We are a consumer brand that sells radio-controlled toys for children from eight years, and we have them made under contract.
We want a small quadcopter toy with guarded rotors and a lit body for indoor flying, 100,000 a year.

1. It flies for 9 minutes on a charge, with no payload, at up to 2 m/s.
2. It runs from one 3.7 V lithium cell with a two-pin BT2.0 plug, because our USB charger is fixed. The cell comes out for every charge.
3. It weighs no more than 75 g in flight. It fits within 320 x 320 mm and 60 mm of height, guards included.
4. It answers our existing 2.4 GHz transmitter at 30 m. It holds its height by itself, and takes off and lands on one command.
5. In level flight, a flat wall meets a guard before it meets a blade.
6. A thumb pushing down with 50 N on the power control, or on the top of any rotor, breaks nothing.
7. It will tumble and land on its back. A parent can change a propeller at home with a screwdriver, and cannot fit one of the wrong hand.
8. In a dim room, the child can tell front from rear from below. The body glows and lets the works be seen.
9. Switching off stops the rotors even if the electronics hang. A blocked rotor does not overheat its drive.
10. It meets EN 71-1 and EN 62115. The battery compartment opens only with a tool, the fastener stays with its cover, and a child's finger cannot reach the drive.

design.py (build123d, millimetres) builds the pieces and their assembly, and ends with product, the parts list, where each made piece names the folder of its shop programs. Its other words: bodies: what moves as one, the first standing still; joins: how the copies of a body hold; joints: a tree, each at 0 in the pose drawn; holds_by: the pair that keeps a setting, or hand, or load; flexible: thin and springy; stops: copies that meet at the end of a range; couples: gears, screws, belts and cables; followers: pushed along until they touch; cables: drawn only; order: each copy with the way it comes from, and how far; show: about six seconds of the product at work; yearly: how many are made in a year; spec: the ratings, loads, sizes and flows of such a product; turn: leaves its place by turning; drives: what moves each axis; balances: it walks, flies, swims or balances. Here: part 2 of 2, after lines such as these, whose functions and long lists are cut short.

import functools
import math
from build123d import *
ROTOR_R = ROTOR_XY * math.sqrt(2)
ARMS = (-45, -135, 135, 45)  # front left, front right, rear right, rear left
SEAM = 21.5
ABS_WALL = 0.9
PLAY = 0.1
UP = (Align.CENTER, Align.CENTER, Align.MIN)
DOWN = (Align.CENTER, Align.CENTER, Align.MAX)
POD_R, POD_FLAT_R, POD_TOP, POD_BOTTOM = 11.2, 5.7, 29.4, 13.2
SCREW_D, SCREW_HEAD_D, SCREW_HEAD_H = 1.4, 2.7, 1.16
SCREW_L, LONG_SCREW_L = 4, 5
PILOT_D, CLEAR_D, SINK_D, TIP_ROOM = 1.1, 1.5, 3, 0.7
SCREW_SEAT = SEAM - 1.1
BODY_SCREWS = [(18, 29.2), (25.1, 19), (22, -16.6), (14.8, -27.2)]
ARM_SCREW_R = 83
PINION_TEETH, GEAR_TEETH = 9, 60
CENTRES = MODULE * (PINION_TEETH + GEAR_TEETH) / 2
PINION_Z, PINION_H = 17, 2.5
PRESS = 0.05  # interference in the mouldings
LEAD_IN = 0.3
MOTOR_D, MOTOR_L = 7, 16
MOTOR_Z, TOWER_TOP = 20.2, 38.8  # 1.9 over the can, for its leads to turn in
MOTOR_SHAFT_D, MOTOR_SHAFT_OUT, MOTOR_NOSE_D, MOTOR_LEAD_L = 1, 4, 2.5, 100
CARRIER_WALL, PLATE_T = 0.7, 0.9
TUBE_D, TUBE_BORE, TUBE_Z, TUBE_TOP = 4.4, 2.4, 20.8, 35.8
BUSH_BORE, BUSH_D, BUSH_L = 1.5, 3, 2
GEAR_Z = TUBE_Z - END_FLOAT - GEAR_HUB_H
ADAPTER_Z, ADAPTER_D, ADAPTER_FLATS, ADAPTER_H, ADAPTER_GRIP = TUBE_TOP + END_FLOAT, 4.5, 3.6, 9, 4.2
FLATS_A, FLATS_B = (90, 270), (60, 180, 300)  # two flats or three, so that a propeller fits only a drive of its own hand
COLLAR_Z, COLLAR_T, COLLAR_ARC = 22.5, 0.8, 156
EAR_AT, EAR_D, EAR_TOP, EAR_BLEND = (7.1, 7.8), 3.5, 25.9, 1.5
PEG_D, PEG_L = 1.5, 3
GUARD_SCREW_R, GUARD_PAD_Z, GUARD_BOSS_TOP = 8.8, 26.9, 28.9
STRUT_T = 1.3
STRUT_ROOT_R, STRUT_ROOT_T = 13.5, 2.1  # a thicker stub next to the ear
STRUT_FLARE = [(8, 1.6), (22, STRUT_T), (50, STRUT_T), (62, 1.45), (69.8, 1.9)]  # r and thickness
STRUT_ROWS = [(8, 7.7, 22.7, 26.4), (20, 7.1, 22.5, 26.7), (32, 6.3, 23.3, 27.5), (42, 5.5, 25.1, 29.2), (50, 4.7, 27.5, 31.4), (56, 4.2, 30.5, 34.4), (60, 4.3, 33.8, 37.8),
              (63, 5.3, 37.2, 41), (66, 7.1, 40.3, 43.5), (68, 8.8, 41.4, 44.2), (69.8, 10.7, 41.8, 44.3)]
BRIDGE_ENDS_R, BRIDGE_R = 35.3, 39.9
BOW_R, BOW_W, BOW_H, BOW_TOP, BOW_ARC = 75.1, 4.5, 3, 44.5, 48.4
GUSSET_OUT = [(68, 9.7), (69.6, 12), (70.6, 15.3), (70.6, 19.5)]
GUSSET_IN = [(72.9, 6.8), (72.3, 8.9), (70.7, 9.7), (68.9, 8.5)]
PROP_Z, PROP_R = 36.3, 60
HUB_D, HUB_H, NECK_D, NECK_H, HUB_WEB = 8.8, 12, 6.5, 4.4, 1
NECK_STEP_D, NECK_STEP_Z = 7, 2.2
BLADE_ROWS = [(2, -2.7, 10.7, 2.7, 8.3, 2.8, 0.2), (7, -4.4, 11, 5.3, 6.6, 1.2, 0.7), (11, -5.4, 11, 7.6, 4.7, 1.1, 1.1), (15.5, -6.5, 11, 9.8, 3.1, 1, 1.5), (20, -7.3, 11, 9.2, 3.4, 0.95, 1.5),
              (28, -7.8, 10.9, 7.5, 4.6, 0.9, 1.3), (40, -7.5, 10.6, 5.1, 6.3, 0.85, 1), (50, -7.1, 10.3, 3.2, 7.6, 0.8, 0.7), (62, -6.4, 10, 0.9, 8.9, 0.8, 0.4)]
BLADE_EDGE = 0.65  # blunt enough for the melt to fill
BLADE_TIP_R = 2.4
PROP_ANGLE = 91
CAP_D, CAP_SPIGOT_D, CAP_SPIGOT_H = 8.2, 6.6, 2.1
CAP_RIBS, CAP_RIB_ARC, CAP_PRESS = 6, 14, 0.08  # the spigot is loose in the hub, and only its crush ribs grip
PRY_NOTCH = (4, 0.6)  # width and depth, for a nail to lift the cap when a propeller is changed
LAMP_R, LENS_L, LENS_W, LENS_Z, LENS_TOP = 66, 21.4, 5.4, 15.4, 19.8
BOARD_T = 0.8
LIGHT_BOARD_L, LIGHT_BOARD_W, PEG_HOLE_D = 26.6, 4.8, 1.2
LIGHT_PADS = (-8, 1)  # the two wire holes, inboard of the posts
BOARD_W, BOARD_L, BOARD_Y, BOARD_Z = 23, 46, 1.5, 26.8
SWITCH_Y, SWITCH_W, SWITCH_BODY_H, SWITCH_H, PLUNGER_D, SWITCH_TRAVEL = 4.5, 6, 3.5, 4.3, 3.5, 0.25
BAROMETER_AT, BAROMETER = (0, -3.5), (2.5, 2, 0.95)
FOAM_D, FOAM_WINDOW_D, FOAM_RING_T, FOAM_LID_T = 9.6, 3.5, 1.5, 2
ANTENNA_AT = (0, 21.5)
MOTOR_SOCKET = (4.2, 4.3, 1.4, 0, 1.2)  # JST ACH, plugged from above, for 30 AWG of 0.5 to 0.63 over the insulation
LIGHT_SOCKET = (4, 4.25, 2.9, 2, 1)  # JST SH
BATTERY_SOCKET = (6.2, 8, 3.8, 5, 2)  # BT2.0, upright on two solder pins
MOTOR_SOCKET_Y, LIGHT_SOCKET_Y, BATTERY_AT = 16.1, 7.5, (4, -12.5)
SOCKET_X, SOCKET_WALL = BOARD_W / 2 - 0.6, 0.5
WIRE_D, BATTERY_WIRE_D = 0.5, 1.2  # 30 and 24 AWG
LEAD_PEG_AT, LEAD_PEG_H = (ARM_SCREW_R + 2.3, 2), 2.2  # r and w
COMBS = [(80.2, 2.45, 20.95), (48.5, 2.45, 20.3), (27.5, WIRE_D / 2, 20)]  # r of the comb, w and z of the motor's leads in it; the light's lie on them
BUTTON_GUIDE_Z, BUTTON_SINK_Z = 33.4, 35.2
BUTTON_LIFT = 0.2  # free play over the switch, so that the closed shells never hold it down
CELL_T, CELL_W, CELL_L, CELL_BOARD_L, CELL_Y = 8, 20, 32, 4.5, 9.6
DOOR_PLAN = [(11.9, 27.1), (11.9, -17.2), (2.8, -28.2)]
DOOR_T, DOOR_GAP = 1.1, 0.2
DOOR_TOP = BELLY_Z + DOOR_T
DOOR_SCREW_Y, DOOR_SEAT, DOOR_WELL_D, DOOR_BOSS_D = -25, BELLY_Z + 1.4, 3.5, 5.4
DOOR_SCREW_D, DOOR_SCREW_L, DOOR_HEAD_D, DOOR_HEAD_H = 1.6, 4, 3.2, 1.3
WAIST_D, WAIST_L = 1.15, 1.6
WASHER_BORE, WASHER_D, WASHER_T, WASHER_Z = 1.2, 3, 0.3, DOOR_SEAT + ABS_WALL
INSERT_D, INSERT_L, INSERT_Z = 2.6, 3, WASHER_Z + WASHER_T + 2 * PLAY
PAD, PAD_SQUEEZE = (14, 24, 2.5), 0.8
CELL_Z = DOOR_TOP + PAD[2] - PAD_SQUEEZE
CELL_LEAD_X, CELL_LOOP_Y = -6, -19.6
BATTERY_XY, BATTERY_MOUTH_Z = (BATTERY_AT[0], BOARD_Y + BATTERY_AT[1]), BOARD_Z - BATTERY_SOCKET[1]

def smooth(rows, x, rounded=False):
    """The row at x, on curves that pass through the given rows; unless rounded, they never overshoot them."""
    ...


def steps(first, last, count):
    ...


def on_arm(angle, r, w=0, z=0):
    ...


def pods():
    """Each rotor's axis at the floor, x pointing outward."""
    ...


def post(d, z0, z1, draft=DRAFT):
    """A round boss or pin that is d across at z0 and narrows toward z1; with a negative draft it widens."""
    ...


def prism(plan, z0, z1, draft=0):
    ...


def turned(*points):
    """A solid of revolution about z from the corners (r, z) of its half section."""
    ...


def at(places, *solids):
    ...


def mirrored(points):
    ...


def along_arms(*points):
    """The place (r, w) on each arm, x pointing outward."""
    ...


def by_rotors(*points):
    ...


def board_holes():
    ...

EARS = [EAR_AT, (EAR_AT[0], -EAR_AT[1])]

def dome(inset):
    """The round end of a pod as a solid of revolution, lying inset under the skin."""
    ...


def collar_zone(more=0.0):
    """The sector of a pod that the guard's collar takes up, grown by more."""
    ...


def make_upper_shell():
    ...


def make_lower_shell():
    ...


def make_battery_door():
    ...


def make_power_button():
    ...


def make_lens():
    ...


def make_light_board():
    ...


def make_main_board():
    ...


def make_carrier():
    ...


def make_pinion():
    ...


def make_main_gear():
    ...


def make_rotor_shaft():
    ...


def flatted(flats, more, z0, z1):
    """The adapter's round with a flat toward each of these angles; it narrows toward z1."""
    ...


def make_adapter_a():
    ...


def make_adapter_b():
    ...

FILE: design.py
def blade_row(r):
    """Seven points of the camber line at r, each with half the blade's thickness there."""
    _, y0, z0, y1, z1, thick, camber = smooth(BLADE_ROWS, r)
    slant = math.hypot(1, (z1 - z0) / (y1 - y0))
    return [(Vector(r, y0 + (y1 - y0) * s, z0 + (z1 - z0) * s + camber * 4 * s * (1 - s) * (1.25 - s / 2)),
             slant * (BLADE_EDGE + (thick - BLADE_EDGE) * math.sin(math.pi * s ** 0.8) ** 0.6) / 2) for s in steps(0, 1, 7)]


@functools.cache
def blade():
    sections = []
    for r in steps(BLADE_ROWS[0][0], BLADE_ROWS[-1][0], 28):
        row = blade_row(r)
        top, under = ([p + Vector(0, 0, way * half) for p, half in row] for way in (1, -1))
        knots = list(range(len(row)))
        sections.append(Wire([Edge.make_spline(top, parameters=knots), Edge.make_line(top[-1], under[-1]), Edge.make_spline(under[::-1], parameters=knots), Edge.make_line(under[0], top[0])]))
    _, lead, _, trail, *_ = smooth(BLADE_ROWS, PROP_R - BLADE_TIP_R)
    with BuildPart() as part:
        add(Solid.make_loft(sections))
        with BuildSketch():
            with Locations((PROP_R + 2, (lead + trail) / 2)):
                Rectangle(4 + 2 * BLADE_TIP_R - 0.6, 14)
            with Locations((PROP_R - 5, (lead + trail) / 2)):
                RectangleRounded(10, trail - lead + 0.3, BLADE_TIP_R, mode=Mode.SUBTRACT)
        extrude(amount=HUB_H + 1, mode=Mode.SUBTRACT)
    return part.part


HUB_SEAT = ADAPTER_Z + ADAPTER_H - PROP_Z


def propeller(flats):
    wing, socket, seat = blade(), flatted(flats, PLAY, 0, HUB_SEAT), CAP_SPIGOT_D / 2
    cap_seat = turned((0, HUB_SEAT + HUB_WEB), (seat, HUB_SEAT + HUB_WEB), (seat, HUB_H - LEAD_IN), (seat + 0.15, HUB_H), (0, HUB_H))
    with BuildPart() as part:
        add([post(NECK_D, NECK_STEP_Z, 0), post(NECK_STEP_D, NECK_H, NECK_STEP_Z), post(HUB_D, HUB_SEAT, NECK_H), post(HUB_D, HUB_SEAT, HUB_H)])
        with PolarLocations(0, 2):
            add(wing)
        add([socket, cap_seat, post(CLEAR_D, HUB_SEAT, HUB_H, 0)], mode=Mode.SUBTRACT)
        with Locations((0, 0, HUB_H)):
            Box(PRY_NOTCH[0], HUB_D + 1, PRY_NOTCH[1], align=DOWN, mode=Mode.SUBTRACT)
    return part.part


def make_propeller_a():
    """Turns clockwise, seen from above."""
    return propeller(FLATS_A)


def make_propeller_b():
    """Turns anticlockwise, seen from above."""
    other = propeller(FLATS_B)
    with BuildPart() as part:
        add(other)
        mirror(about=Plane.XZ, mode=Mode.REPLACE)
    return part.part


def make_hub_cap():
    r, crest = CAP_SPIGOT_D / 2 - PLAY, (CAP_SPIGOT_D + CAP_PRESS) / 2
    hollow, foot = r - ABS_WALL - 0.05, 0.1 - CAP_SPIGOT_H
    with BuildPart() as crush_rib:
        with BuildSketch(Plane.XZ):
            Polygon((r - 0.1, foot), (crest, foot + 2 * LEAD_IN), (crest, 0), (r - 0.1, 0), align=None)
        revolve(axis=Axis.Z, revolution_arc=CAP_RIB_ARC)
    with BuildPart() as cap:
        with BuildSketch(Plane.XZ):
            with BuildLine():
                CenterArc((0, 0), CAP_D / 2, 0, 90)
                Polyline((CAP_D / 2, 0), (r, 0), (r, -CAP_SPIGOT_H), (hollow + 0.05, -CAP_SPIGOT_H), (hollow, 0.6))
                CenterArc((0, 0.6), hollow, 0, 90)
                Line((0, 0.6 + hollow), (0, CAP_D / 2))
            make_face()
        revolve(axis=Axis.Z)
        with PolarLocations(0, CAP_RIBS):
            add(crush_rib.part)
    return cap.part


def band(spot, across, low, high):
    """A strut's upright section, thinner at the top for draft."""
    foot, head = across * (STRUT_T / 2 + 0.03), across * (STRUT_T / 2 - 0.05)
    return Wire.make_polygon([spot - foot + (0, 0, low), spot + foot + (0, 0, low), spot + head + (0, 0, high), spot - head + (0, 0, high)])


def strut():
    sections = []
    for r in steps(STRUT_ROWS[0][0], STRUT_ROWS[-1][0], 32):
        _, w, low, high = smooth(STRUT_ROWS, r)
        slant = math.hypot(1, smooth(STRUT_ROWS, r + 0.5)[1] - smooth(STRUT_ROWS, r - 0.5)[1])
        sections.append(band(Vector(r, w), Vector(0, slant * smooth(STRUT_FLARE, r)[1] / STRUT_T), low, high))
    return Solid.make_loft(sections)


def strut_root():
    sections = []
    for r in (STRUT_ROWS[0][0], STRUT_ROOT_R):
        _, w, low, high = smooth(STRUT_ROWS, r)
        sections.append(band(Vector(r, w), Vector(0, STRUT_ROOT_T / STRUT_T), low - 0.1, high + 0.1))
    return Solid.make_loft(sections, ruled=True)


def bridge():
    w = smooth(STRUT_ROWS, BRIDGE_ENDS_R)[1]
    arc, sections = Edge.make_three_point_arc((BRIDGE_ENDS_R, -w), (BRIDGE_R, 0), (BRIDGE_ENDS_R, w)), []
    for s in steps(0, 1, 11):
        *_, low, high = smooth(STRUT_ROWS, (arc @ s).X)
        sections.append(band(arc @ s, (arc % s).cross(Vector(0, 0, 0.9)), low + 0.2, high - 0.2))
    return Solid.make_loft(sections)


def bow_plan(less=0.0):
    with BuildSketch() as plan:
        with BuildLine(mode=Mode.PRIVATE):
            arc = CenterArc((0, 0), BOW_R, -BOW_ARC / 2, BOW_ARC)
        SlotArc(arc, BOW_W - 2 * less)
    return plan.sketch


def eared_collar():
    """The guard's collar, still solid, with its two ears blended into it."""
    skin, zone, ear = dome(0), collar_zone(), post(EAR_D + PLAY + 2 * COLLAR_T + 0.03, COLLAR_Z - 1, EAR_TOP + COLLAR_T + PLAY)
    ears = at(EARS, ear.fillet(1, ear.edges().group_by(Axis.Z)[-1]))
    with BuildPart() as part:
        add([skin, *ears])
        fillet([edge for edge in new_edges(skin, *ears, combined=part.part) if (edge @ 0.5).Z > COLLAR_Z], EAR_BLEND)
        add(zone, mode=Mode.INTERSECT)
    return part.part


def make_guard():
    collar, pod, rail, tie = eared_collar(), dome(COLLAR_T), strut() + strut_root(), bridge()
    bow, channel = prism(bow_plan(), BOW_TOP - BOW_H, BOW_TOP), prism(bow_plan(COLLAR_T), BOW_TOP - BOW_H, BOW_TOP - COLLAR_T)
    with BuildPart() as bumper:
        add(bow)
        fillet(bumper.faces().sort_by(Axis.Z)[-1].edges(), 0.6)
        with BuildSketch(Plane.XY.offset(BOW_TOP - BOW_H)):
            with BuildLine():
                Spline(*GUSSET_OUT)
                Polyline(GUSSET_OUT[-1], (GUSSET_OUT[-1][0] + 1, GUSSET_OUT[-1][1]), (GUSSET_IN[0][0] + 1, GUSSET_IN[0][1]), GUSSET_IN[0])
                Spline(*GUSSET_IN)
                Line(GUSSET_IN[-1], GUSSET_OUT[0])
            make_face()
            mirror(about=Plane.XZ)
        extrude(amount=BOW_H)
        add(channel, mode=Mode.SUBTRACT)
    with BuildPart() as guard:
        add([collar, rail, rail.mirror(Plane.XZ), tie, bumper.part])
        with Locations((GUARD_SCREW_R, 0)):
            add(post(EAR_D + PLAY + 2 * COLLAR_T - 0.2, COLLAR_Z, GUARD_BOSS_TOP, 2))
        add(pod, mode=Mode.SUBTRACT)
        with Locations(*EARS):
            add(post(EAR_D + PLAY, COLLAR_Z, EAR_TOP + PLAY), mode=Mode.SUBTRACT)
            add(post(PEG_D, EAR_TOP + PLAY, EAR_TOP - PEG_L))
        with Locations((GUARD_SCREW_R, 0)):
            add([post(EAR_D + PLAY, COLLAR_Z, GUARD_PAD_Z), post(CLEAR_D, GUARD_PAD_Z, GUARD_BOSS_TOP, 0), post(SINK_D, GUARD_PAD_Z + COLLAR_T, POD_TOP + 1, 0)], mode=Mode.SUBTRACT)
    return guard.part


def foam_block(width, length, thick):
    with BuildPart() as block:
        with BuildSketch():
            RectangleRounded(width, length, 1)
        extrude(amount=thick)
    return block.part


def make_cell_pad():
    return foam_block(*PAD)


def make_barometer_ring():
    with BuildPart() as ring:
        Cylinder(FOAM_D / 2, FOAM_RING_T, align=UP)
        Hole(FOAM_WINDOW_D / 2)
    return ring.part


def make_barometer_foam():
    with BuildPart() as lid:
        Cylinder(FOAM_D / 2, FOAM_LID_T, align=UP)
    return lid.part


# ---- Bought parts
def pan_screw(d, length, head_d, head_h, tip_d, point):
    with BuildPart() as screw:
        with BuildSketch(Plane.XZ):
            Polygon((0, -length), (tip_d / 2, -length), (d / 2, point - length), (d / 2, 0), (head_d / 2, 0), (head_d / 2, head_h / 2), (head_d / 3, head_h), (0, head_h), align=None)
        revolve(axis=Axis.Z)
        with Locations((0, 0, head_h)):
            Box(1.5, 0.35, 0.7, align=DOWN, mode=Mode.SUBTRACT)
            Box(0.35, 1.5, 0.7, align=DOWN, mode=Mode.SUBTRACT)
    return screw.part


def make_screw(length):
    return pan_screw(SCREW_D, length, SCREW_HEAD_D, SCREW_HEAD_H, 0.3, 1.12)


def make_door_screw():
    plain = pan_screw(DOOR_SCREW_D, DOOR_SCREW_L, DOOR_HEAD_D, DOOR_HEAD_H, 1.2, 0.2)
    waist = turned((WAIST_D / 2, 0), (DOOR_SCREW_D, 0), (DOOR_SCREW_D, -WAIST_L), (WAIST_D / 2, -WAIST_L))
    with BuildPart() as screw:
        add(plain)
        add(waist, mode=Mode.SUBTRACT)
    return screw.part


def make_door_washer():
    with BuildPart() as washer:
        Cylinder(WASHER_D / 2, WASHER_T, align=UP)
        Hole(WASHER_BORE / 2)
    return washer.part


def make_door_insert():
    with BuildPart() as insert:
        Cylinder(INSERT_D / 2, INSERT_L, align=DOWN)
        Hole(DOOR_SCREW_D / 2)
    return insert.part


def make_bush():
    with BuildPart() as bush:
        Cylinder(BUSH_D / 2, BUSH_L, align=UP)
        chamfer(bush.edges().filter_by(GeomType.CIRCLE), 0.15)
        Hole(BUSH_BORE / 2)
    return bush.part


def make_motor_can():
    with BuildPart() as can:
        Cylinder(MOTOR_D / 2, MOTOR_L, align=UP)
        fillet(can.edges().group_by(Axis.Z)[0], 0.4)
        chamfer(can.edges().group_by(Axis.Z)[-1], 0.55)
        Cylinder(MOTOR_NOSE_D / 2, 0.5, align=DOWN)
        with Locations((0, 0, MOTOR_L - 2)):
            Cylinder(MOTOR_SHAFT_D / 2 + 0.03, MOTOR_L, align=DOWN, mode=Mode.SUBTRACT)
    return can.part


def make_motor_shaft():
    with BuildPart() as shaft:
        with Locations((0, 0, -MOTOR_SHAFT_OUT)):
            Cylinder(MOTOR_SHAFT_D / 2, MOTOR_SHAFT_OUT + MOTOR_L - 2.1, align=UP)
        chamfer(shaft.edges().group_by(Axis.Z)[0], 0.1)
    return shaft.part


def make_cell():
    with BuildPart() as cell:
        with Locations((0, CELL_BOARD_L / 2, 0)):
            Box(CELL_W, CELL_L - CELL_BOARD_L, CELL_T, align=UP)
        fillet(cell.edges().filter_by(Axis.Y), 2)
        with Locations((0, (CELL_BOARD_L - CELL_L) / 2, CELL_T / 2)):  # protection board under tape
            Box(CELL_W - 1.5, CELL_BOARD_L, 4.5)
    return cell.part


def make_barometer():
    with BuildPart() as barometer:
        Box(*BAROMETER, align=UP)
        fillet(barometer.edges().filter_by(Axis.Z), 0.2)
    return barometer.part


def make_switch_body():
    side = SWITCH_W / 2
    with BuildPart() as body:
        Box(SWITCH_W, SWITCH_W, SWITCH_BODY_H, align=UP)
        with Locations((0, 0, SWITCH_BODY_H)):
            Cylinder(PLUNGER_D / 2 + 0.05, 0.8 + SWITCH_TRAVEL, align=DOWN, mode=Mode.SUBTRACT)
        with GridLocations(2 * side + 1.5, 4.5, 2, 2):  # terminals
            Box(1.5, 0.7, 0.3, align=UP)
    return body.part


def make_switch_plunger():
    with BuildPart() as plunger:
        with Locations((0, 0, SWITCH_H)):
            Cylinder(PLUNGER_D / 2, SWITCH_H - SWITCH_BODY_H + 0.8, align=DOWN)
        chamfer(plunger.edges().group_by(Axis.Z)[-1], 0.15)
    return plunger.part


def plug_nose(size, tight=0.0):
    """What goes into a socket whose mouth lies at x = 0: a block with a key along its -z side, and a hole for each pin."""
    width, depth, height, _, pitch = size
    inward = (Align.MAX, Align.CENTER, Align.CENTER)
    with BuildPart() as nose:
        Box(depth - 1, width - 2 * SOCKET_WALL + tight, height - 2 * SOCKET_WALL, align=inward)
        with Locations((0, 0, SOCKET_WALL - height / 2)):
            Box(depth - 1, 1, SOCKET_WALL, align=inward)
        with Locations((1 - depth, pitch / 2, 0), (1 - depth, -pitch / 2, 0)):
            Box(depth, pitch / 4, pitch / 4, mode=Mode.SUBTRACT)
    return nose.part


def make_socket(size):
    nose = plug_nose(size)
    with BuildPart() as socket:
        Box(size[1], size[0], size[2], align=(Align.MAX, Align.CENTER, Align.CENTER))
        add(nose, mode=Mode.SUBTRACT)
    return socket.part


def make_plug(size):
    (width, _, height, out, _), nose = size, plug_nose(size, PRESS)
    with BuildPart() as plug:
        add(nose)
        Box(out, width - SOCKET_WALL, height - SOCKET_WALL, align=(Align.MIN, Align.CENTER, Align.CENTER))
    return plug.part


def motor_plug_block(tight=0.0):
    """What is pressed from above into a motor's socket, whose leads leave at x = 0: a block with a neck for the leads, and a key at one corner."""
    width, depth, height, _, pitch = MOTOR_SOCKET
    inward = (Align.MAX, Align.CENTER, Align.MAX)
    with BuildPart() as block:
        with Locations((0, 0, height / 2)):
            Box(2 * SOCKET_WALL, 2 * pitch, height / 2 + 0.15, align=inward)
        with Locations((tight / 2 - SOCKET_WALL, 0, height / 2)):
            Box(depth - 2 * SOCKET_WALL + tight, width - 2 * SOCKET_WALL + tight, height - 0.2, align=inward)
        with Locations((SOCKET_WALL - depth, width / 2 - SOCKET_WALL)):
            Box(2 * SOCKET_WALL, 2 * SOCKET_WALL, height, mode=Mode.SUBTRACT)
    return block.part


def make_motor_socket():
    (width, depth, height, *_), tray = MOTOR_SOCKET, motor_plug_block()
    with BuildPart() as socket:
        Box(depth, width, height, align=(Align.MAX, Align.CENTER, Align.CENTER))
        add(tray, mode=Mode.SUBTRACT)
    return socket.part


def make_motor_plug():
    return motor_plug_block(PRESS)


# ---- Places of the plugs, and the ways of the wires
def socket_place(angle, y, z):
    """At the board's edge next to that arm, its mouth facing out."""
    way = on_arm(angle, 1)
    return Location((math.copysign(SOCKET_X, way.X), BOARD_Y + math.copysign(y, way.Y), z), (0, 0, 0 if way.X > 0 else 180))


MOTOR_PLACES = {angle: socket_place(angle, MOTOR_SOCKET_Y, BOARD_Z + BOARD_T + MOTOR_SOCKET[2] / 2) for angle in ARMS}
LIGHT_PLACES = {angle: socket_place(angle, LIGHT_SOCKET_Y, BOARD_Z - LIGHT_SOCKET[2] / 2) for angle in ARMS}
BATTERY_PLACE = Plane((*BATTERY_XY, BATTERY_MOUTH_Z), x_dir=(0, 0, -1), z_dir=(0, 1, 0)).location


def wire(d, colour, corners):
    """A wire through these corners, each bent to a radius of just over three diameters."""
    corners, radius = [Vector(corner) for corner in corners], 3.15 * d
    through = [(corners[0], (corners[1] - corners[0]).normalized())]
    for a, b, c in zip(corners, corners[1:], corners[2:]):
        before, after = (b - a).normalized(), (c - b).normalized()
        turn = math.radians(before.get_angle(after))
        lead = max(radius * math.tan(turn / 2), 0.6)
        if (b - before * lead - through[-1][0]).length > 0.1:
            through.append((b - before * lead, before))
        through.append((b + after * lead, after))
    through.append((corners[-1], through[-1][1]))
    return {"d": d, "finish": f"{colour} plastic", "through": [["frame", list(point), list(way)] for point, way in through]}


def through_comb(comb, above=0.0):
    r, w, z = comb
    return [(r + 1.1, w, z + above), (r - 1.1, w, z + above)]


def arm_wires(angle, plus, minus):
    """The motor's and the light's pair of leads in one arm, each from its source to its plug. plus and minus are the colours of the motor's."""
    sx, sy = (math.copysign(1, v) for v in tuple(on_arm(angle, 1))[:2])
    outer, middle, root = COMBS
    motor_r, can_top, bend = ROTOR_R - CENTRES, MOTOR_Z + MOTOR_L, 3.2 * WIRE_D
    beside_can, on_plate, (peg_r, peg_w) = motor_r - MOTOR_D / 2 - 0.42, SEAM + PLATE_T + WIRE_D, LEAD_PEG_AT
    off_can = [(beside_can + 2 * bend, 0.9, can_top), (beside_can + 2 * bend, 0.9, can_top + bend), (beside_can, 0.9, can_top + bend), (beside_can, 0.9, on_plate)]
    motor_lead = [*off_can, (peg_r + 0.6, peg_w + 1.1, on_plate), (peg_r - 1.3, peg_w + 1.1, on_plate), through_comb(outer)[0], (LAMP_R - LIGHT_BOARD_L / 2, *outer[1:]),
                  *through_comb(middle), *through_comb(root)]
    pad, board_top = (LAMP_R + LIGHT_PADS[0], LIGHT_PADS[1]), LENS_TOP + BOARD_T
    light_lead = [(*pad, board_top), (*pad, board_top + bend), (pad[0] - 4, pad[1] + 0.5, board_top + bend), *through_comb(middle, WIRE_D), *through_comb(root, WIRE_D)]
    wires = []
    # Pin 1 of each socket is plus. The motor's socket lies on the board and the light's under it, so their plus leads run on opposite sides of the arm
    for side, motor_colour, light_colour in ((1, minus, "red"), (-1, plus, "black")):
        in_arm = lambda way: [on_arm(angle, r, side * w, z) for r, w, z in way]
        mouth = MOTOR_PLACES[angle].position + Vector(0, sx * side * MOTOR_SOCKET[4] / 2, 0.15)
        over_edge = mouth + Vector(sx * (bend + 0.1), 0)
        wires.append(wire(WIRE_D, motor_colour, [*in_arm(motor_lead), Vector(over_edge.X, over_edge.Y, root[2]), over_edge, mouth]))
        mouth = LIGHT_PLACES[angle].position + Vector(sx * LIGHT_SOCKET[3], sx * side * LIGHT_SOCKET[4] / 2)
        wires.append(wire(WIRE_D, light_colour, [*in_arm(light_lead), mouth + Vector(sx * (2.3 - sx * sy * side * 0.3), 0), mouth]))
    return wires


def battery_wire(side, colour):
    """From the cell round the front of the bay, and up into its plug: 28 and 35 mm, so that it is plugged with the cell outside."""
    *_, out, pitch = BATTERY_SOCKET
    start, end, loop = CELL_LEAD_X - side * pitch / 2, BATTERY_XY[0] + side * pitch / 2, CELL_LOOP_Y - side * 0.8
    plug_z = BATTERY_MOUTH_Z - out
    low = plug_z - 3.2 * BATTERY_WIRE_D
    return wire(BATTERY_WIRE_D, colour, [(start, CELL_Y - CELL_L / 2, CELL_Z + CELL_T / 2), (start, loop, low), (end, loop, low), (end, BATTERY_XY[1], low), (end, BATTERY_XY[1], plug_z)])


def antenna():
    x, y, z = ANTENNA_AT[0], BOARD_Y + ANTENNA_AT[1], BOARD_Z + BOARD_T
    return wire(WIRE_D, "white", [(x, y, z), (x, y, z + 2.6), (x, y + 4.5, z + 2.6), (x + 10, y + 4.5, z + 2.6), (x + 10, y - 12, z + 2.6)])


if __name__ == "__main__":
    flip, top = Rot(180, 0, 0), BOARD_Z + BOARD_T
    motors = [place * Pos(-CENTRES, 0) for place in pods()]
    hubs = [place * Rot(0, 0, way * PROP_ANGLE) for place, way in zip(pods(), (1, -1, 1, -1))]
    lamps = along_arms((LAMP_R, 0))
    barometer = Location((BAROMETER_AT[0], BOARD_Y + BAROMETER_AT[1], BOARD_Z)) * flip
    screw, long_screw = make_screw(SCREW_L), make_screw(LONG_SCREW_L)
    lens, light_board, can, motor_shaft = make_lens(), make_light_board(), make_motor_can(), make_motor_shaft()
    raised = lambda places, z, turn=Location(): [(place if isinstance(place, Location) else Location(place)) * Pos(0, 0, z) * turn for place in places]
    assembly = Compound(children=[
        Location() * make_lower_shell(),  # Lower shell-1
        Location() * make_upper_shell(),  # Upper shell-1
        Location() * make_battery_door(),  # Battery door-1
        Location() * make_power_button(),  # Power button-1
        *at(pods(), make_guard()),  # Guard
        *at(pods(), make_carrier()),  # Carrier
        *at(raised(pods(), TUBE_Z) + raised(pods(), TUBE_TOP - BUSH_L), make_bush()),  # Bush
        *at(raised(motors[::2], MOTOR_Z), can),  # Motor A
        *at(raised(motors[1::2], MOTOR_Z), can),  # Motor B
        *at(raised(motors[::2], MOTOR_Z), motor_shaft),  # Motor A shaft
        *at(raised(motors[1::2], MOTOR_Z), motor_shaft),  # Motor B shaft
        *at(raised(motors, PINION_Z, Rot(0, 0, 180)), make_pinion()),  # Pinion
        *at(raised(pods(), GEAR_Z), make_main_gear()),  # Main gear
        *at(raised(pods(), GEAR_Z), make_rotor_shaft()),  # Rotor shaft
        *at(raised(hubs[::2], ADAPTER_Z), make_adapter_a()),  # Adapter A
        *at(raised(hubs[1::2], ADAPTER_Z), make_adapter_b()),  # Adapter B
        *at(raised(hubs[::2], PROP_Z), make_propeller_a()),  # Propeller A
        *at(raised(hubs[1::2], PROP_Z), make_propeller_b()),  # Propeller B
        *at(raised(hubs, PROP_Z + HUB_SEAT + HUB_WEB), screw),  # Propeller screw
        *at(raised(hubs, PROP_Z + HUB_H), make_hub_cap()),  # Hub cap
        *at(lamps[:2], lens),  # Front lens

        *at(lamps[2:], lens),  # Rear lens
        *at(raised(lamps[:2], LENS_TOP + BOARD_T, flip), light_board),  # Front light board
        *at(raised(lamps[2:], LENS_TOP + BOARD_T, flip), light_board),  # Rear light board
        Location((0, BOARD_Y, BOARD_Z)) * make_main_board(),  # Main board-1
        Location((0, BOARD_Y + SWITCH_Y, top)) * make_switch_body(),  # Switch body-1
        Location((0, BOARD_Y + SWITCH_Y, top)) * make_switch_plunger(),  # Switch plunger-1
        barometer * make_barometer(),  # Barometer-1
        barometer * make_barometer_ring(),  # Barometer ring-1
        barometer * Pos(0, 0, FOAM_RING_T) * make_barometer_foam(),  # Barometer foam-1
        *at(MOTOR_PLACES.values(), make_motor_socket()),  # Motor socket
        *at(MOTOR_PLACES.values(), make_motor_plug()),  # Motor plug
        *at(LIGHT_PLACES.values(), make_socket(LIGHT_SOCKET)),  # Light socket
        *at(LIGHT_PLACES.values(), make_plug(LIGHT_SOCKET)),  # Light plug
        BATTERY_PLACE * make_socket(BATTERY_SOCKET),  # Battery socket-1
        BATTERY_PLACE * make_plug(BATTERY_SOCKET),  # Battery plug-1
        Location((0, CELL_Y, CELL_Z)) * make_cell(),  # Cell-1
        Location((0, CELL_Y + CELL_BOARD_L / 2, DOOR_TOP)) * make_cell_pad(),  # Cell pad-1
        *at(raised(mirrored(BODY_SCREWS), SCREW_SEAT, flip), long_screw),  # Body screw
        *at(raised(along_arms((ARM_SCREW_R, 0)), SCREW_SEAT, flip), long_screw),  # Arm screw
        *at(raised(by_rotors((GUARD_SCREW_R, 0)), GUARD_PAD_Z + COLLAR_T), screw),  # Guard screw
        *at(raised(board_holes(), top), screw),  # Board screw
        Location((0, DOOR_SCREW_Y, INSERT_Z)) * flip * make_door_insert(),  # Door insert-1
        Location((0, DOOR_SCREW_Y, DOOR_SEAT)) * flip * make_door_screw(),  # Door screw-1
        Location((0, DOOR_SCREW_Y, WASHER_Z)) * make_door_washer(),  # Door washer-1
    ])

FOUR = (1, 2, 3, 4)
HANDS = ("A", "B", "A", "B")
ENDS = ("Front", "Front", "Rear", "Rear")
CLEAR, ORANGE = "clear", "#f04a1e plastic"
ABOVE, BELOW = [0, 0, 1], [0, 0, -1]
MOTOR = f"coreless motor 7 x 16, shaft 1, 3.7 V, 46000 rpm, shaft {MOTOR_SHAFT_OUT} long from the face"
MOTOR_A = f"{MOTOR}, with red and blue leads of 30 AWG, {WIRE_D} over the sleeve and {MOTOR_LEAD_L} long"
MOTOR_B = f"{MOTOR}, with black and white leads of 30 AWG, {WIRE_D} over the sleeve and {MOTOR_LEAD_L} long"
MOTOR_LEADS = {"A": ("red", "blue"), "B": ("white", "black")}  # plus and minus: seen on the shaft's end, A then turns clockwise and B anticlockwise
SWITCH = "tactile switch 6 x 6 x 4.3, surface mount, 3.5 N"
SHORT_SCREW, LONG_SCREW = ({"bought": f"TAPPING {SCREW_D}x{length}"} for length in (SCREW_L, LONG_SCREW_L))
RATIO = GEAR_TEETH / PINION_TEETH

copies = lambda name, count=4: [f"{name}-{k + 1}" for k in range(count)]
handed = lambda name, k: f"{name.format(HANDS[k - 1])}-{(k + 1) // 2}"
lit = lambda name, k: f"{ENDS[k - 1]} {name}-{2 - k % 2}"
outward = lambda k: [math.copysign(1, on_arm(ARMS[k - 1], 1).X), 0, 0]


def put(names, way, travel):
    return {"put": names if isinstance(names, list) else [names], "from": way, "travel": travel}


def drive_steps(k):
    return {"group": f"drive {k}", "steps": [
        {"put": [f"Carrier-{k}"]},
        put(f"Bush-{k}", BELOW, 5),
        put(f"Bush-{k + 4}", ABOVE, 5),
        {"group": f"spindle {k}", "steps": [{"put": [f"Rotor shaft-{k}"]}, put(handed("Adapter {}", k), ABOVE, 8)]},
        put(f"@spindle {k}", ABOVE, 22),
        put(f"Main gear-{k}", BELOW, 8),
        {"group": f"motor {k}", "steps": [{"put": [handed("Motor {}", k), handed("Motor {} shaft", k)]}, put(f"Pinion-{k}", BELOW, 6)]},
        put(f"@motor {k}", ABOVE, 30),
    ]}


product = {
    "name": "Toy quadcopter with a lit, clear body",
    "yearly": 100000,
    "pieces": {
        # The shells are a clarified grade of PP
        "Lower shell": {"folder": "lower_shell", "material": "PP", "finish": CLEAR},
        "Upper shell": {"folder": "upper_shell", "material": "PP", "finish": CLEAR},
        "Battery door": {"folder": "battery_door", "material": "ABS", "finish": CLEAR},
        "Power button": {"folder": "power_button", "material": "ABS", "finish": "grey plastic"},
        "Guard": {"folder": "guard", "material": "PA6", "finish": ORANGE},
        "Carrier": {"folder": "carrier", "material": "PA6", "finish": "white plastic"},
        "Pinion": {"folder": "pinion", "material": "PA6", "finish": "white plastic"},
        "Main gear": {"folder": "main_gear", "material": "acetal (POM)", "finish": "white plastic"},
        "Rotor shaft": {"folder": "rotor_shaft", "material": "stainless steel 420", "finish": "steel"},
        "Adapter A": {"folder": "adapter_a", "material": "acetal (POM)", "finish": "white plastic"},
        "Adapter B": {"folder": "adapter_b", "material": "acetal (POM)", "finish": "white plastic"},
        "Propeller A": {"folder": "propeller_a", "material": "PP", "finish": ORANGE},
        "Propeller B": {"folder": "propeller_b", "material": "PP", "finish": ORANGE},
        "Hub cap": {"folder": "hub_cap", "material": "ABS", "finish": "chrome"},
        "Front lens": {"folder": "lens", "material": "ABS", "finish": "clear blue plastic"},
        "Rear lens": {"folder": "lens", "material": "ABS", "finish": "clear red plastic"},
        "Front light board": {"folder": "front_light_board", "material": "FR4"},
        "Rear light board": {"folder": "rear_light_board", "material": "FR4"},
        "Main board": {"folder": "main_board", "material": "FR4"},
        "Barometer ring": {"folder": "barometer_ring", "material": "foam", "finish": "black foam"},
        "Barometer foam": {"folder": "barometer_foam", "material": "foam", "finish": "black foam"},
        "Cell pad": {"folder": "cell_pad", "material": "foam", "finish": "white foam"},
        "Bush": {"bought": "sintered bronze bush 1.5 x 3 x 2", "material": "sintered bronze", "finish": "bronze", "grams": 0.07},
        "Motor A": {"bought": MOTOR_A, "material": "steel, nickel plated", "finish": "nickel", "grams": 2.5},
        "Motor B": {"bought": MOTOR_B, "material": "steel, nickel plated", "finish": "nickel", "grams": 2.5},
        "Motor A shaft": {"bought": MOTOR_A, "material": "stainless steel", "finish": "steel", "grams": 0.15},
        "Motor B shaft": {"bought": MOTOR_B, "material": "stainless steel", "finish": "steel", "grams": 0.15},
        "Cell": {"bought": "lithium polymer pouch cell 802030, 3.7 V, 400 mAh, 20 C, with protection board and thermistor", "material": "foil pouch, lithium polymer", "finish": "silver foil", "grams": 10},
        "Barometer": {"bought": "barometer BMP280, 2 x 2.5 x 0.95", "material": "steel", "finish": "steel", "grams": 0.01},
        "Switch body": {"bought": SWITCH, "material": "pa6", "finish": "black plastic", "grams": 0.25},
        "Switch plunger": {"bought": SWITCH, "material": "pom", "finish": "grey plastic", "grams": 0.025},
        # Plugs and sockets are drawn as keyed blocks, without their contacts and latches
        "Motor socket": {"bought": "JST ACH socket BM02B-ACHSS-GAN-ETF, 2 poles, 2 A", "material": "pa6", "finish": "white plastic", "grams": 0.03},
        "Motor plug": {"bought": "JST ACH plug ACHR-02V-S, 2 poles, 2 A", "material": "pa6", "finish": "white plastic", "grams": 0.02},
        "Light socket": {"bought": "JST SH socket SM02B-SRSS-TB, 2 poles, 1 A", "material": "pa6", "finish": "white plastic", "grams": 0.05},
        "Light plug": {"bought": "JST SH plug SHR-02V-S, 2 poles, 1 A", "material": "pa6", "finish": "white plastic", "grams": 0.03},
        "Battery socket": {"bought": "BT2.0 battery socket with solder pins, 2 poles, 9 A", "material": "pa6", "finish": "white plastic", "grams": 0.3},
        "Battery plug": {"bought": "BT2.0 battery plug, 2 poles, 9 A", "material": "pa6", "finish": "white plastic", "grams": 0.25},
        "Propeller screw": SHORT_SCREW,
        "Body screw": LONG_SCREW,
        "Guard screw": SHORT_SCREW,
        "Board screw": SHORT_SCREW,
        "Arm screw": LONG_SCREW,
        "Door screw": {"bought": f"captive pan head screw M{DOOR_SCREW_D} x {DOOR_SCREW_L}, cross recess, waisted", "material": "steel", "finish": "zinc steel", "grams": 0.1,
                       "threads": [{"male": True, "d": DOOR_SCREW_D, "pitch": 0.35, "from": [0, 0, -WAIST_L], "to": [0, 0, -DOOR_SCREW_L]}]},
        "Door washer": {"bought": f"nylon retaining washer for M{DOOR_SCREW_D}, {WASHER_BORE} x {WASHER_D} x {WASHER_T}", "material": "pa6", "finish": "white plastic", "grams": 0.002,
                        "flexible": True},  # it springs over the thread, into the waist
        "Door insert": {"bought": f"INSERT M{DOOR_SCREW_D}x{INSERT_L}"},
    },
    "bodies": {
        "frame": ["Lower shell-1"],
        **{f"rotor {k}": [f"Rotor shaft-{k}", f"Main gear-{k}", handed("Adapter {}", k), handed("Propeller {}", k), f"Propeller screw-{k}", f"Hub cap-{k}"] for k in FOUR},
        **{f"armature {k}": [handed("Motor {} shaft", k), f"Pinion-{k}"] for k in FOUR},
        "button": ["Power button-1"],
        "plunger": ["Switch plunger-1"],
    },
    "joins": [
        *[[f"Bush-{k + more}", f"Carrier-{k}", "press"] for k in FOUR for more in (0, 4)],
        *[[handed("Motor {}", k), f"Carrier-{k}", "press"] for k in FOUR],  # the slit sleeve springs round the can
        *[[handed("Motor {} shaft", k), f"Pinion-{k}", "press"] for k in FOUR],
        *[[f"Rotor shaft-{k}", name, "press"] for k in FOUR for name in (f"Main gear-{k}", handed("Adapter {}", k))],  # on rolled knurls, which are drawn smooth
        *[[f"Hub cap-{k}", handed("Propeller {}", k), "press"] for k in FOUR],  # on its crush ribs
        *[[name, "Main board-1", "solder"] for name in ["Barometer-1", "Switch body-1", "Battery socket-1", *copies("Motor socket"), *copies("Light socket")]],
        # Plugs hold by their spring contacts, the motors' also by a latch
        *[[f"{kind} plug-{k}", f"{kind} socket-{k}", "press"] for kind in ("Motor", "Light") for k in FOUR],
        ["Battery plug-1", "Battery socket-1", "press"],
        ["Door insert-1", "Lower shell-1", "press"],  # knurled, and set in hot
        # The ring is adhesive on both faces, and the lid on none, so no glue lies over the barometer's port
        ["Barometer ring-1", "Main board-1", "glue"],
        ["Barometer foam-1", "Barometer ring-1", "glue"],
        ["Cell pad-1", "Battery door-1", "glue"],  # self-adhesive, and drawn unsqueezed
    ],
    "joints": [
        *[{"name": f"rotor {k}", "type": "hinge", "on": "frame", "moves": f"rotor {k}", "at": list(on_arm(ARMS[k - 1], ROTOR_R, 0, TUBE_TOP)), "axis": ABOVE} for k in FOUR],
        *[{"name": f"motor {k}", "type": "hinge", "on": "frame", "moves": f"armature {k}", "at": list(on_arm(ARMS[k - 1], ROTOR_R - CENTRES, 0, MOTOR_Z)), "axis": ABOVE} for k in FOUR],
        {"name": "power button", "type": "slide", "on": "frame", "moves": "button", "at": [0, BOARD_Y + SWITCH_Y, BUTTON_GUIDE_Z], "axis": BELOW, "range": [-BUTTON_LIFT, SWITCH_TRAVEL],
         "holds_by": "hand"},
        {"name": "switch", "type": "slide", "on": "frame", "moves": "plunger", "at": [0, BOARD_Y + SWITCH_Y, BOARD_Z + BOARD_T + SWITCH_H], "axis": BELOW, "range": [0, SWITCH_TRAVEL]},
    ],
    "followers": [{"joint": "switch", "between": ["Switch plunger-1", "Power button-1"], "toward": -1}],  # the switch's own dome springs it back
    "stops": [
        {"joint": "power button", "at": -BUTTON_LIFT, "between": ["Power button-1", "Upper shell-1"]},
        {"joint": "switch", "at": SWITCH_TRAVEL, "between": ["Switch plunger-1", "Switch body-1"]},
    ],
    "couples": [{"follows": f"motor {k}", "drive": f"rotor {k}", "ratio": -RATIO, "between": [f"Pinion-{k}", f"Main gear-{k}"]} for k in FOUR],
    # The peak is that of the controller's current limit, 1.2 A
    "drives": [{"joint": f"rotor {k}", "by": [handed("Motor {}", k), handed("Motor {} shaft", k)], "rated": 0.0022, "peak": 0.0049, "speed": 30000, "brake": False} for k in FOUR],
    "balances": True,
    # Rails: VBAT, 3.7 V from the cell (8 A) through its protection board, 24 AWG leads and the BT2.0 plug (9 A) to J1;
    # VDRIVE, from VBAT through the main switch Q8, for motors and arm lights: 2.5 A hovering, 3.7 A at full throttle, 4.9 A with all motors at their limit;
    # +3V0, 3.0 V from the regulator U5, 40 mA, for the controller U1, the radio U2, the motion sensor U3 and the barometer U4.
    # Motors 1 to 4: from VDRIVE and the transistors Q1 to Q4, by the ACH plugs J2 to J5 (2 A) and a 30 AWG pair in each arm. A blocked motor would draw about 4 A,
    # so U1 reads each one's current on a shunt of its own in every pulse, narrows the pulses to keep 1.2 A in the mean and 2 A r.m.s.,
    # and stops all motors if one stays at that limit for 0.2 s, which leaves under 1 J in its winding. U1's watchdog resets it if it hangs.
    # Arm lights 1 to 4: under 20 mA each on a full cell, from VDRIVE and Q5 (front) or Q6 (rear), by the SH plugs J6 to J9 and a pair in each arm. Q7 drives the canopy lamps, from VBAT.
    # The button SW1 carries under 0.1 mA. It starts the regulator, and through Q10 resets U1, whatever its program does: Q8 then opens and cuts the drives,
    # even past a shorted motor transistor. U1 holds the supply on only after a cold start, so one press switches on and the next off.
    # There are no brakes or encoders. The antenna is a quarter-wave wire on J10.
    "cables": [
        *[lead for angle, hand in zip(ARMS, HANDS) for lead in arm_wires(angle, *MOTOR_LEADS[hand])],
        battery_wire(-1, "red"),
        battery_wire(1, "black"),
        antenna(),
    ],
    "order": [
        {"put": ["Lower shell-1"]},
        put("Door insert-1", BELOW, 10),
        put([lit("lens", k) for k in FOUR], ABOVE, 14),
        put([lit("light board", k) for k in FOUR], ABOVE, 10),
        *[step for k in FOUR for step in (drive_steps(k), put(f"@drive {k}", ABOVE, 14))],
        {"group": "controller", "steps": [
            {"put": ["Main board-1"]},
            put(["Switch body-1", "Switch plunger-1"], ABOVE, 6),
            put(copies("Motor socket"), ABOVE, 6),
            put(["Barometer-1", "Battery socket-1", *copies("Light socket")], BELOW, 12),
            put("Barometer ring-1", BELOW, 10),
            put("Barometer foam-1", BELOW, 10),
        ]},
        put("@controller", ABOVE, 28),
        put(copies("Board screw"), ABOVE, 8),
        # The leads are pressed into their combs, and plugged
        put(copies("Motor plug"), ABOVE, 5),
        *[put(f"Light plug-{k}", outward(k), 5) for k in FOUR],
        put("Power button-1", ABOVE, 14),
        put("Upper shell-1", ABOVE, 28),
        put(copies("Body screw", 8) + copies("Arm screw"), BELOW, 26),
        put(copies("Guard"), ABOVE, 26),
        put(copies("Guard screw"), ABOVE, 24),
        put([handed("Propeller {}", k) for k in FOUR], ABOVE, 12),
        put(copies("Propeller screw"), ABOVE, 8),
        put(copies("Hub cap"), ABOVE, 5),
        put("Battery plug-1", BELOW, 16),  # with the cell still outside, on its leads
        put("Cell-1", BELOW, 14),
        {"group": "door", "steps": [{"put": ["Battery door-1"]}, put("Cell pad-1", ABOVE, 4), put("Door screw-1", BELOW, 8), put("Door washer-1", ABOVE, 5)]},
        {"put": ["@door"], "turn": {"at": [0, DOOR_PLAN[0][1] + DOOR_GAP, DOOR_TOP], "axis": [1, 0, 0], "angle": 8}, "path": [[0, -3, -0.42], [0, 0, -14]]},
    ],
    "show": [
        {"move": {"power button": SWITCH_TRAVEL}, "seconds": 0.4},
        {"move": {"power button": 0}, "light": True, "seconds": 0.4},
        {"move": {f"rotor {k}": 360 * (-1) ** k for k in FOUR}, "seconds": 1.4},
        {"move": {f"rotor {k}": 2880 * (-1) ** k for k in FOUR}, "seconds": 4, "steady": True},
    ],
    "spec": {"size": [289, 289, 51], "grams": 70, "volts": 3.7, "watts": 9.4, "run_hours": 0.15,
             "loads": [{"on": name, "newtons": 50, "way": BELOW} for name in ("Power button-1", "Hub cap-1")]},  # a thumb
}
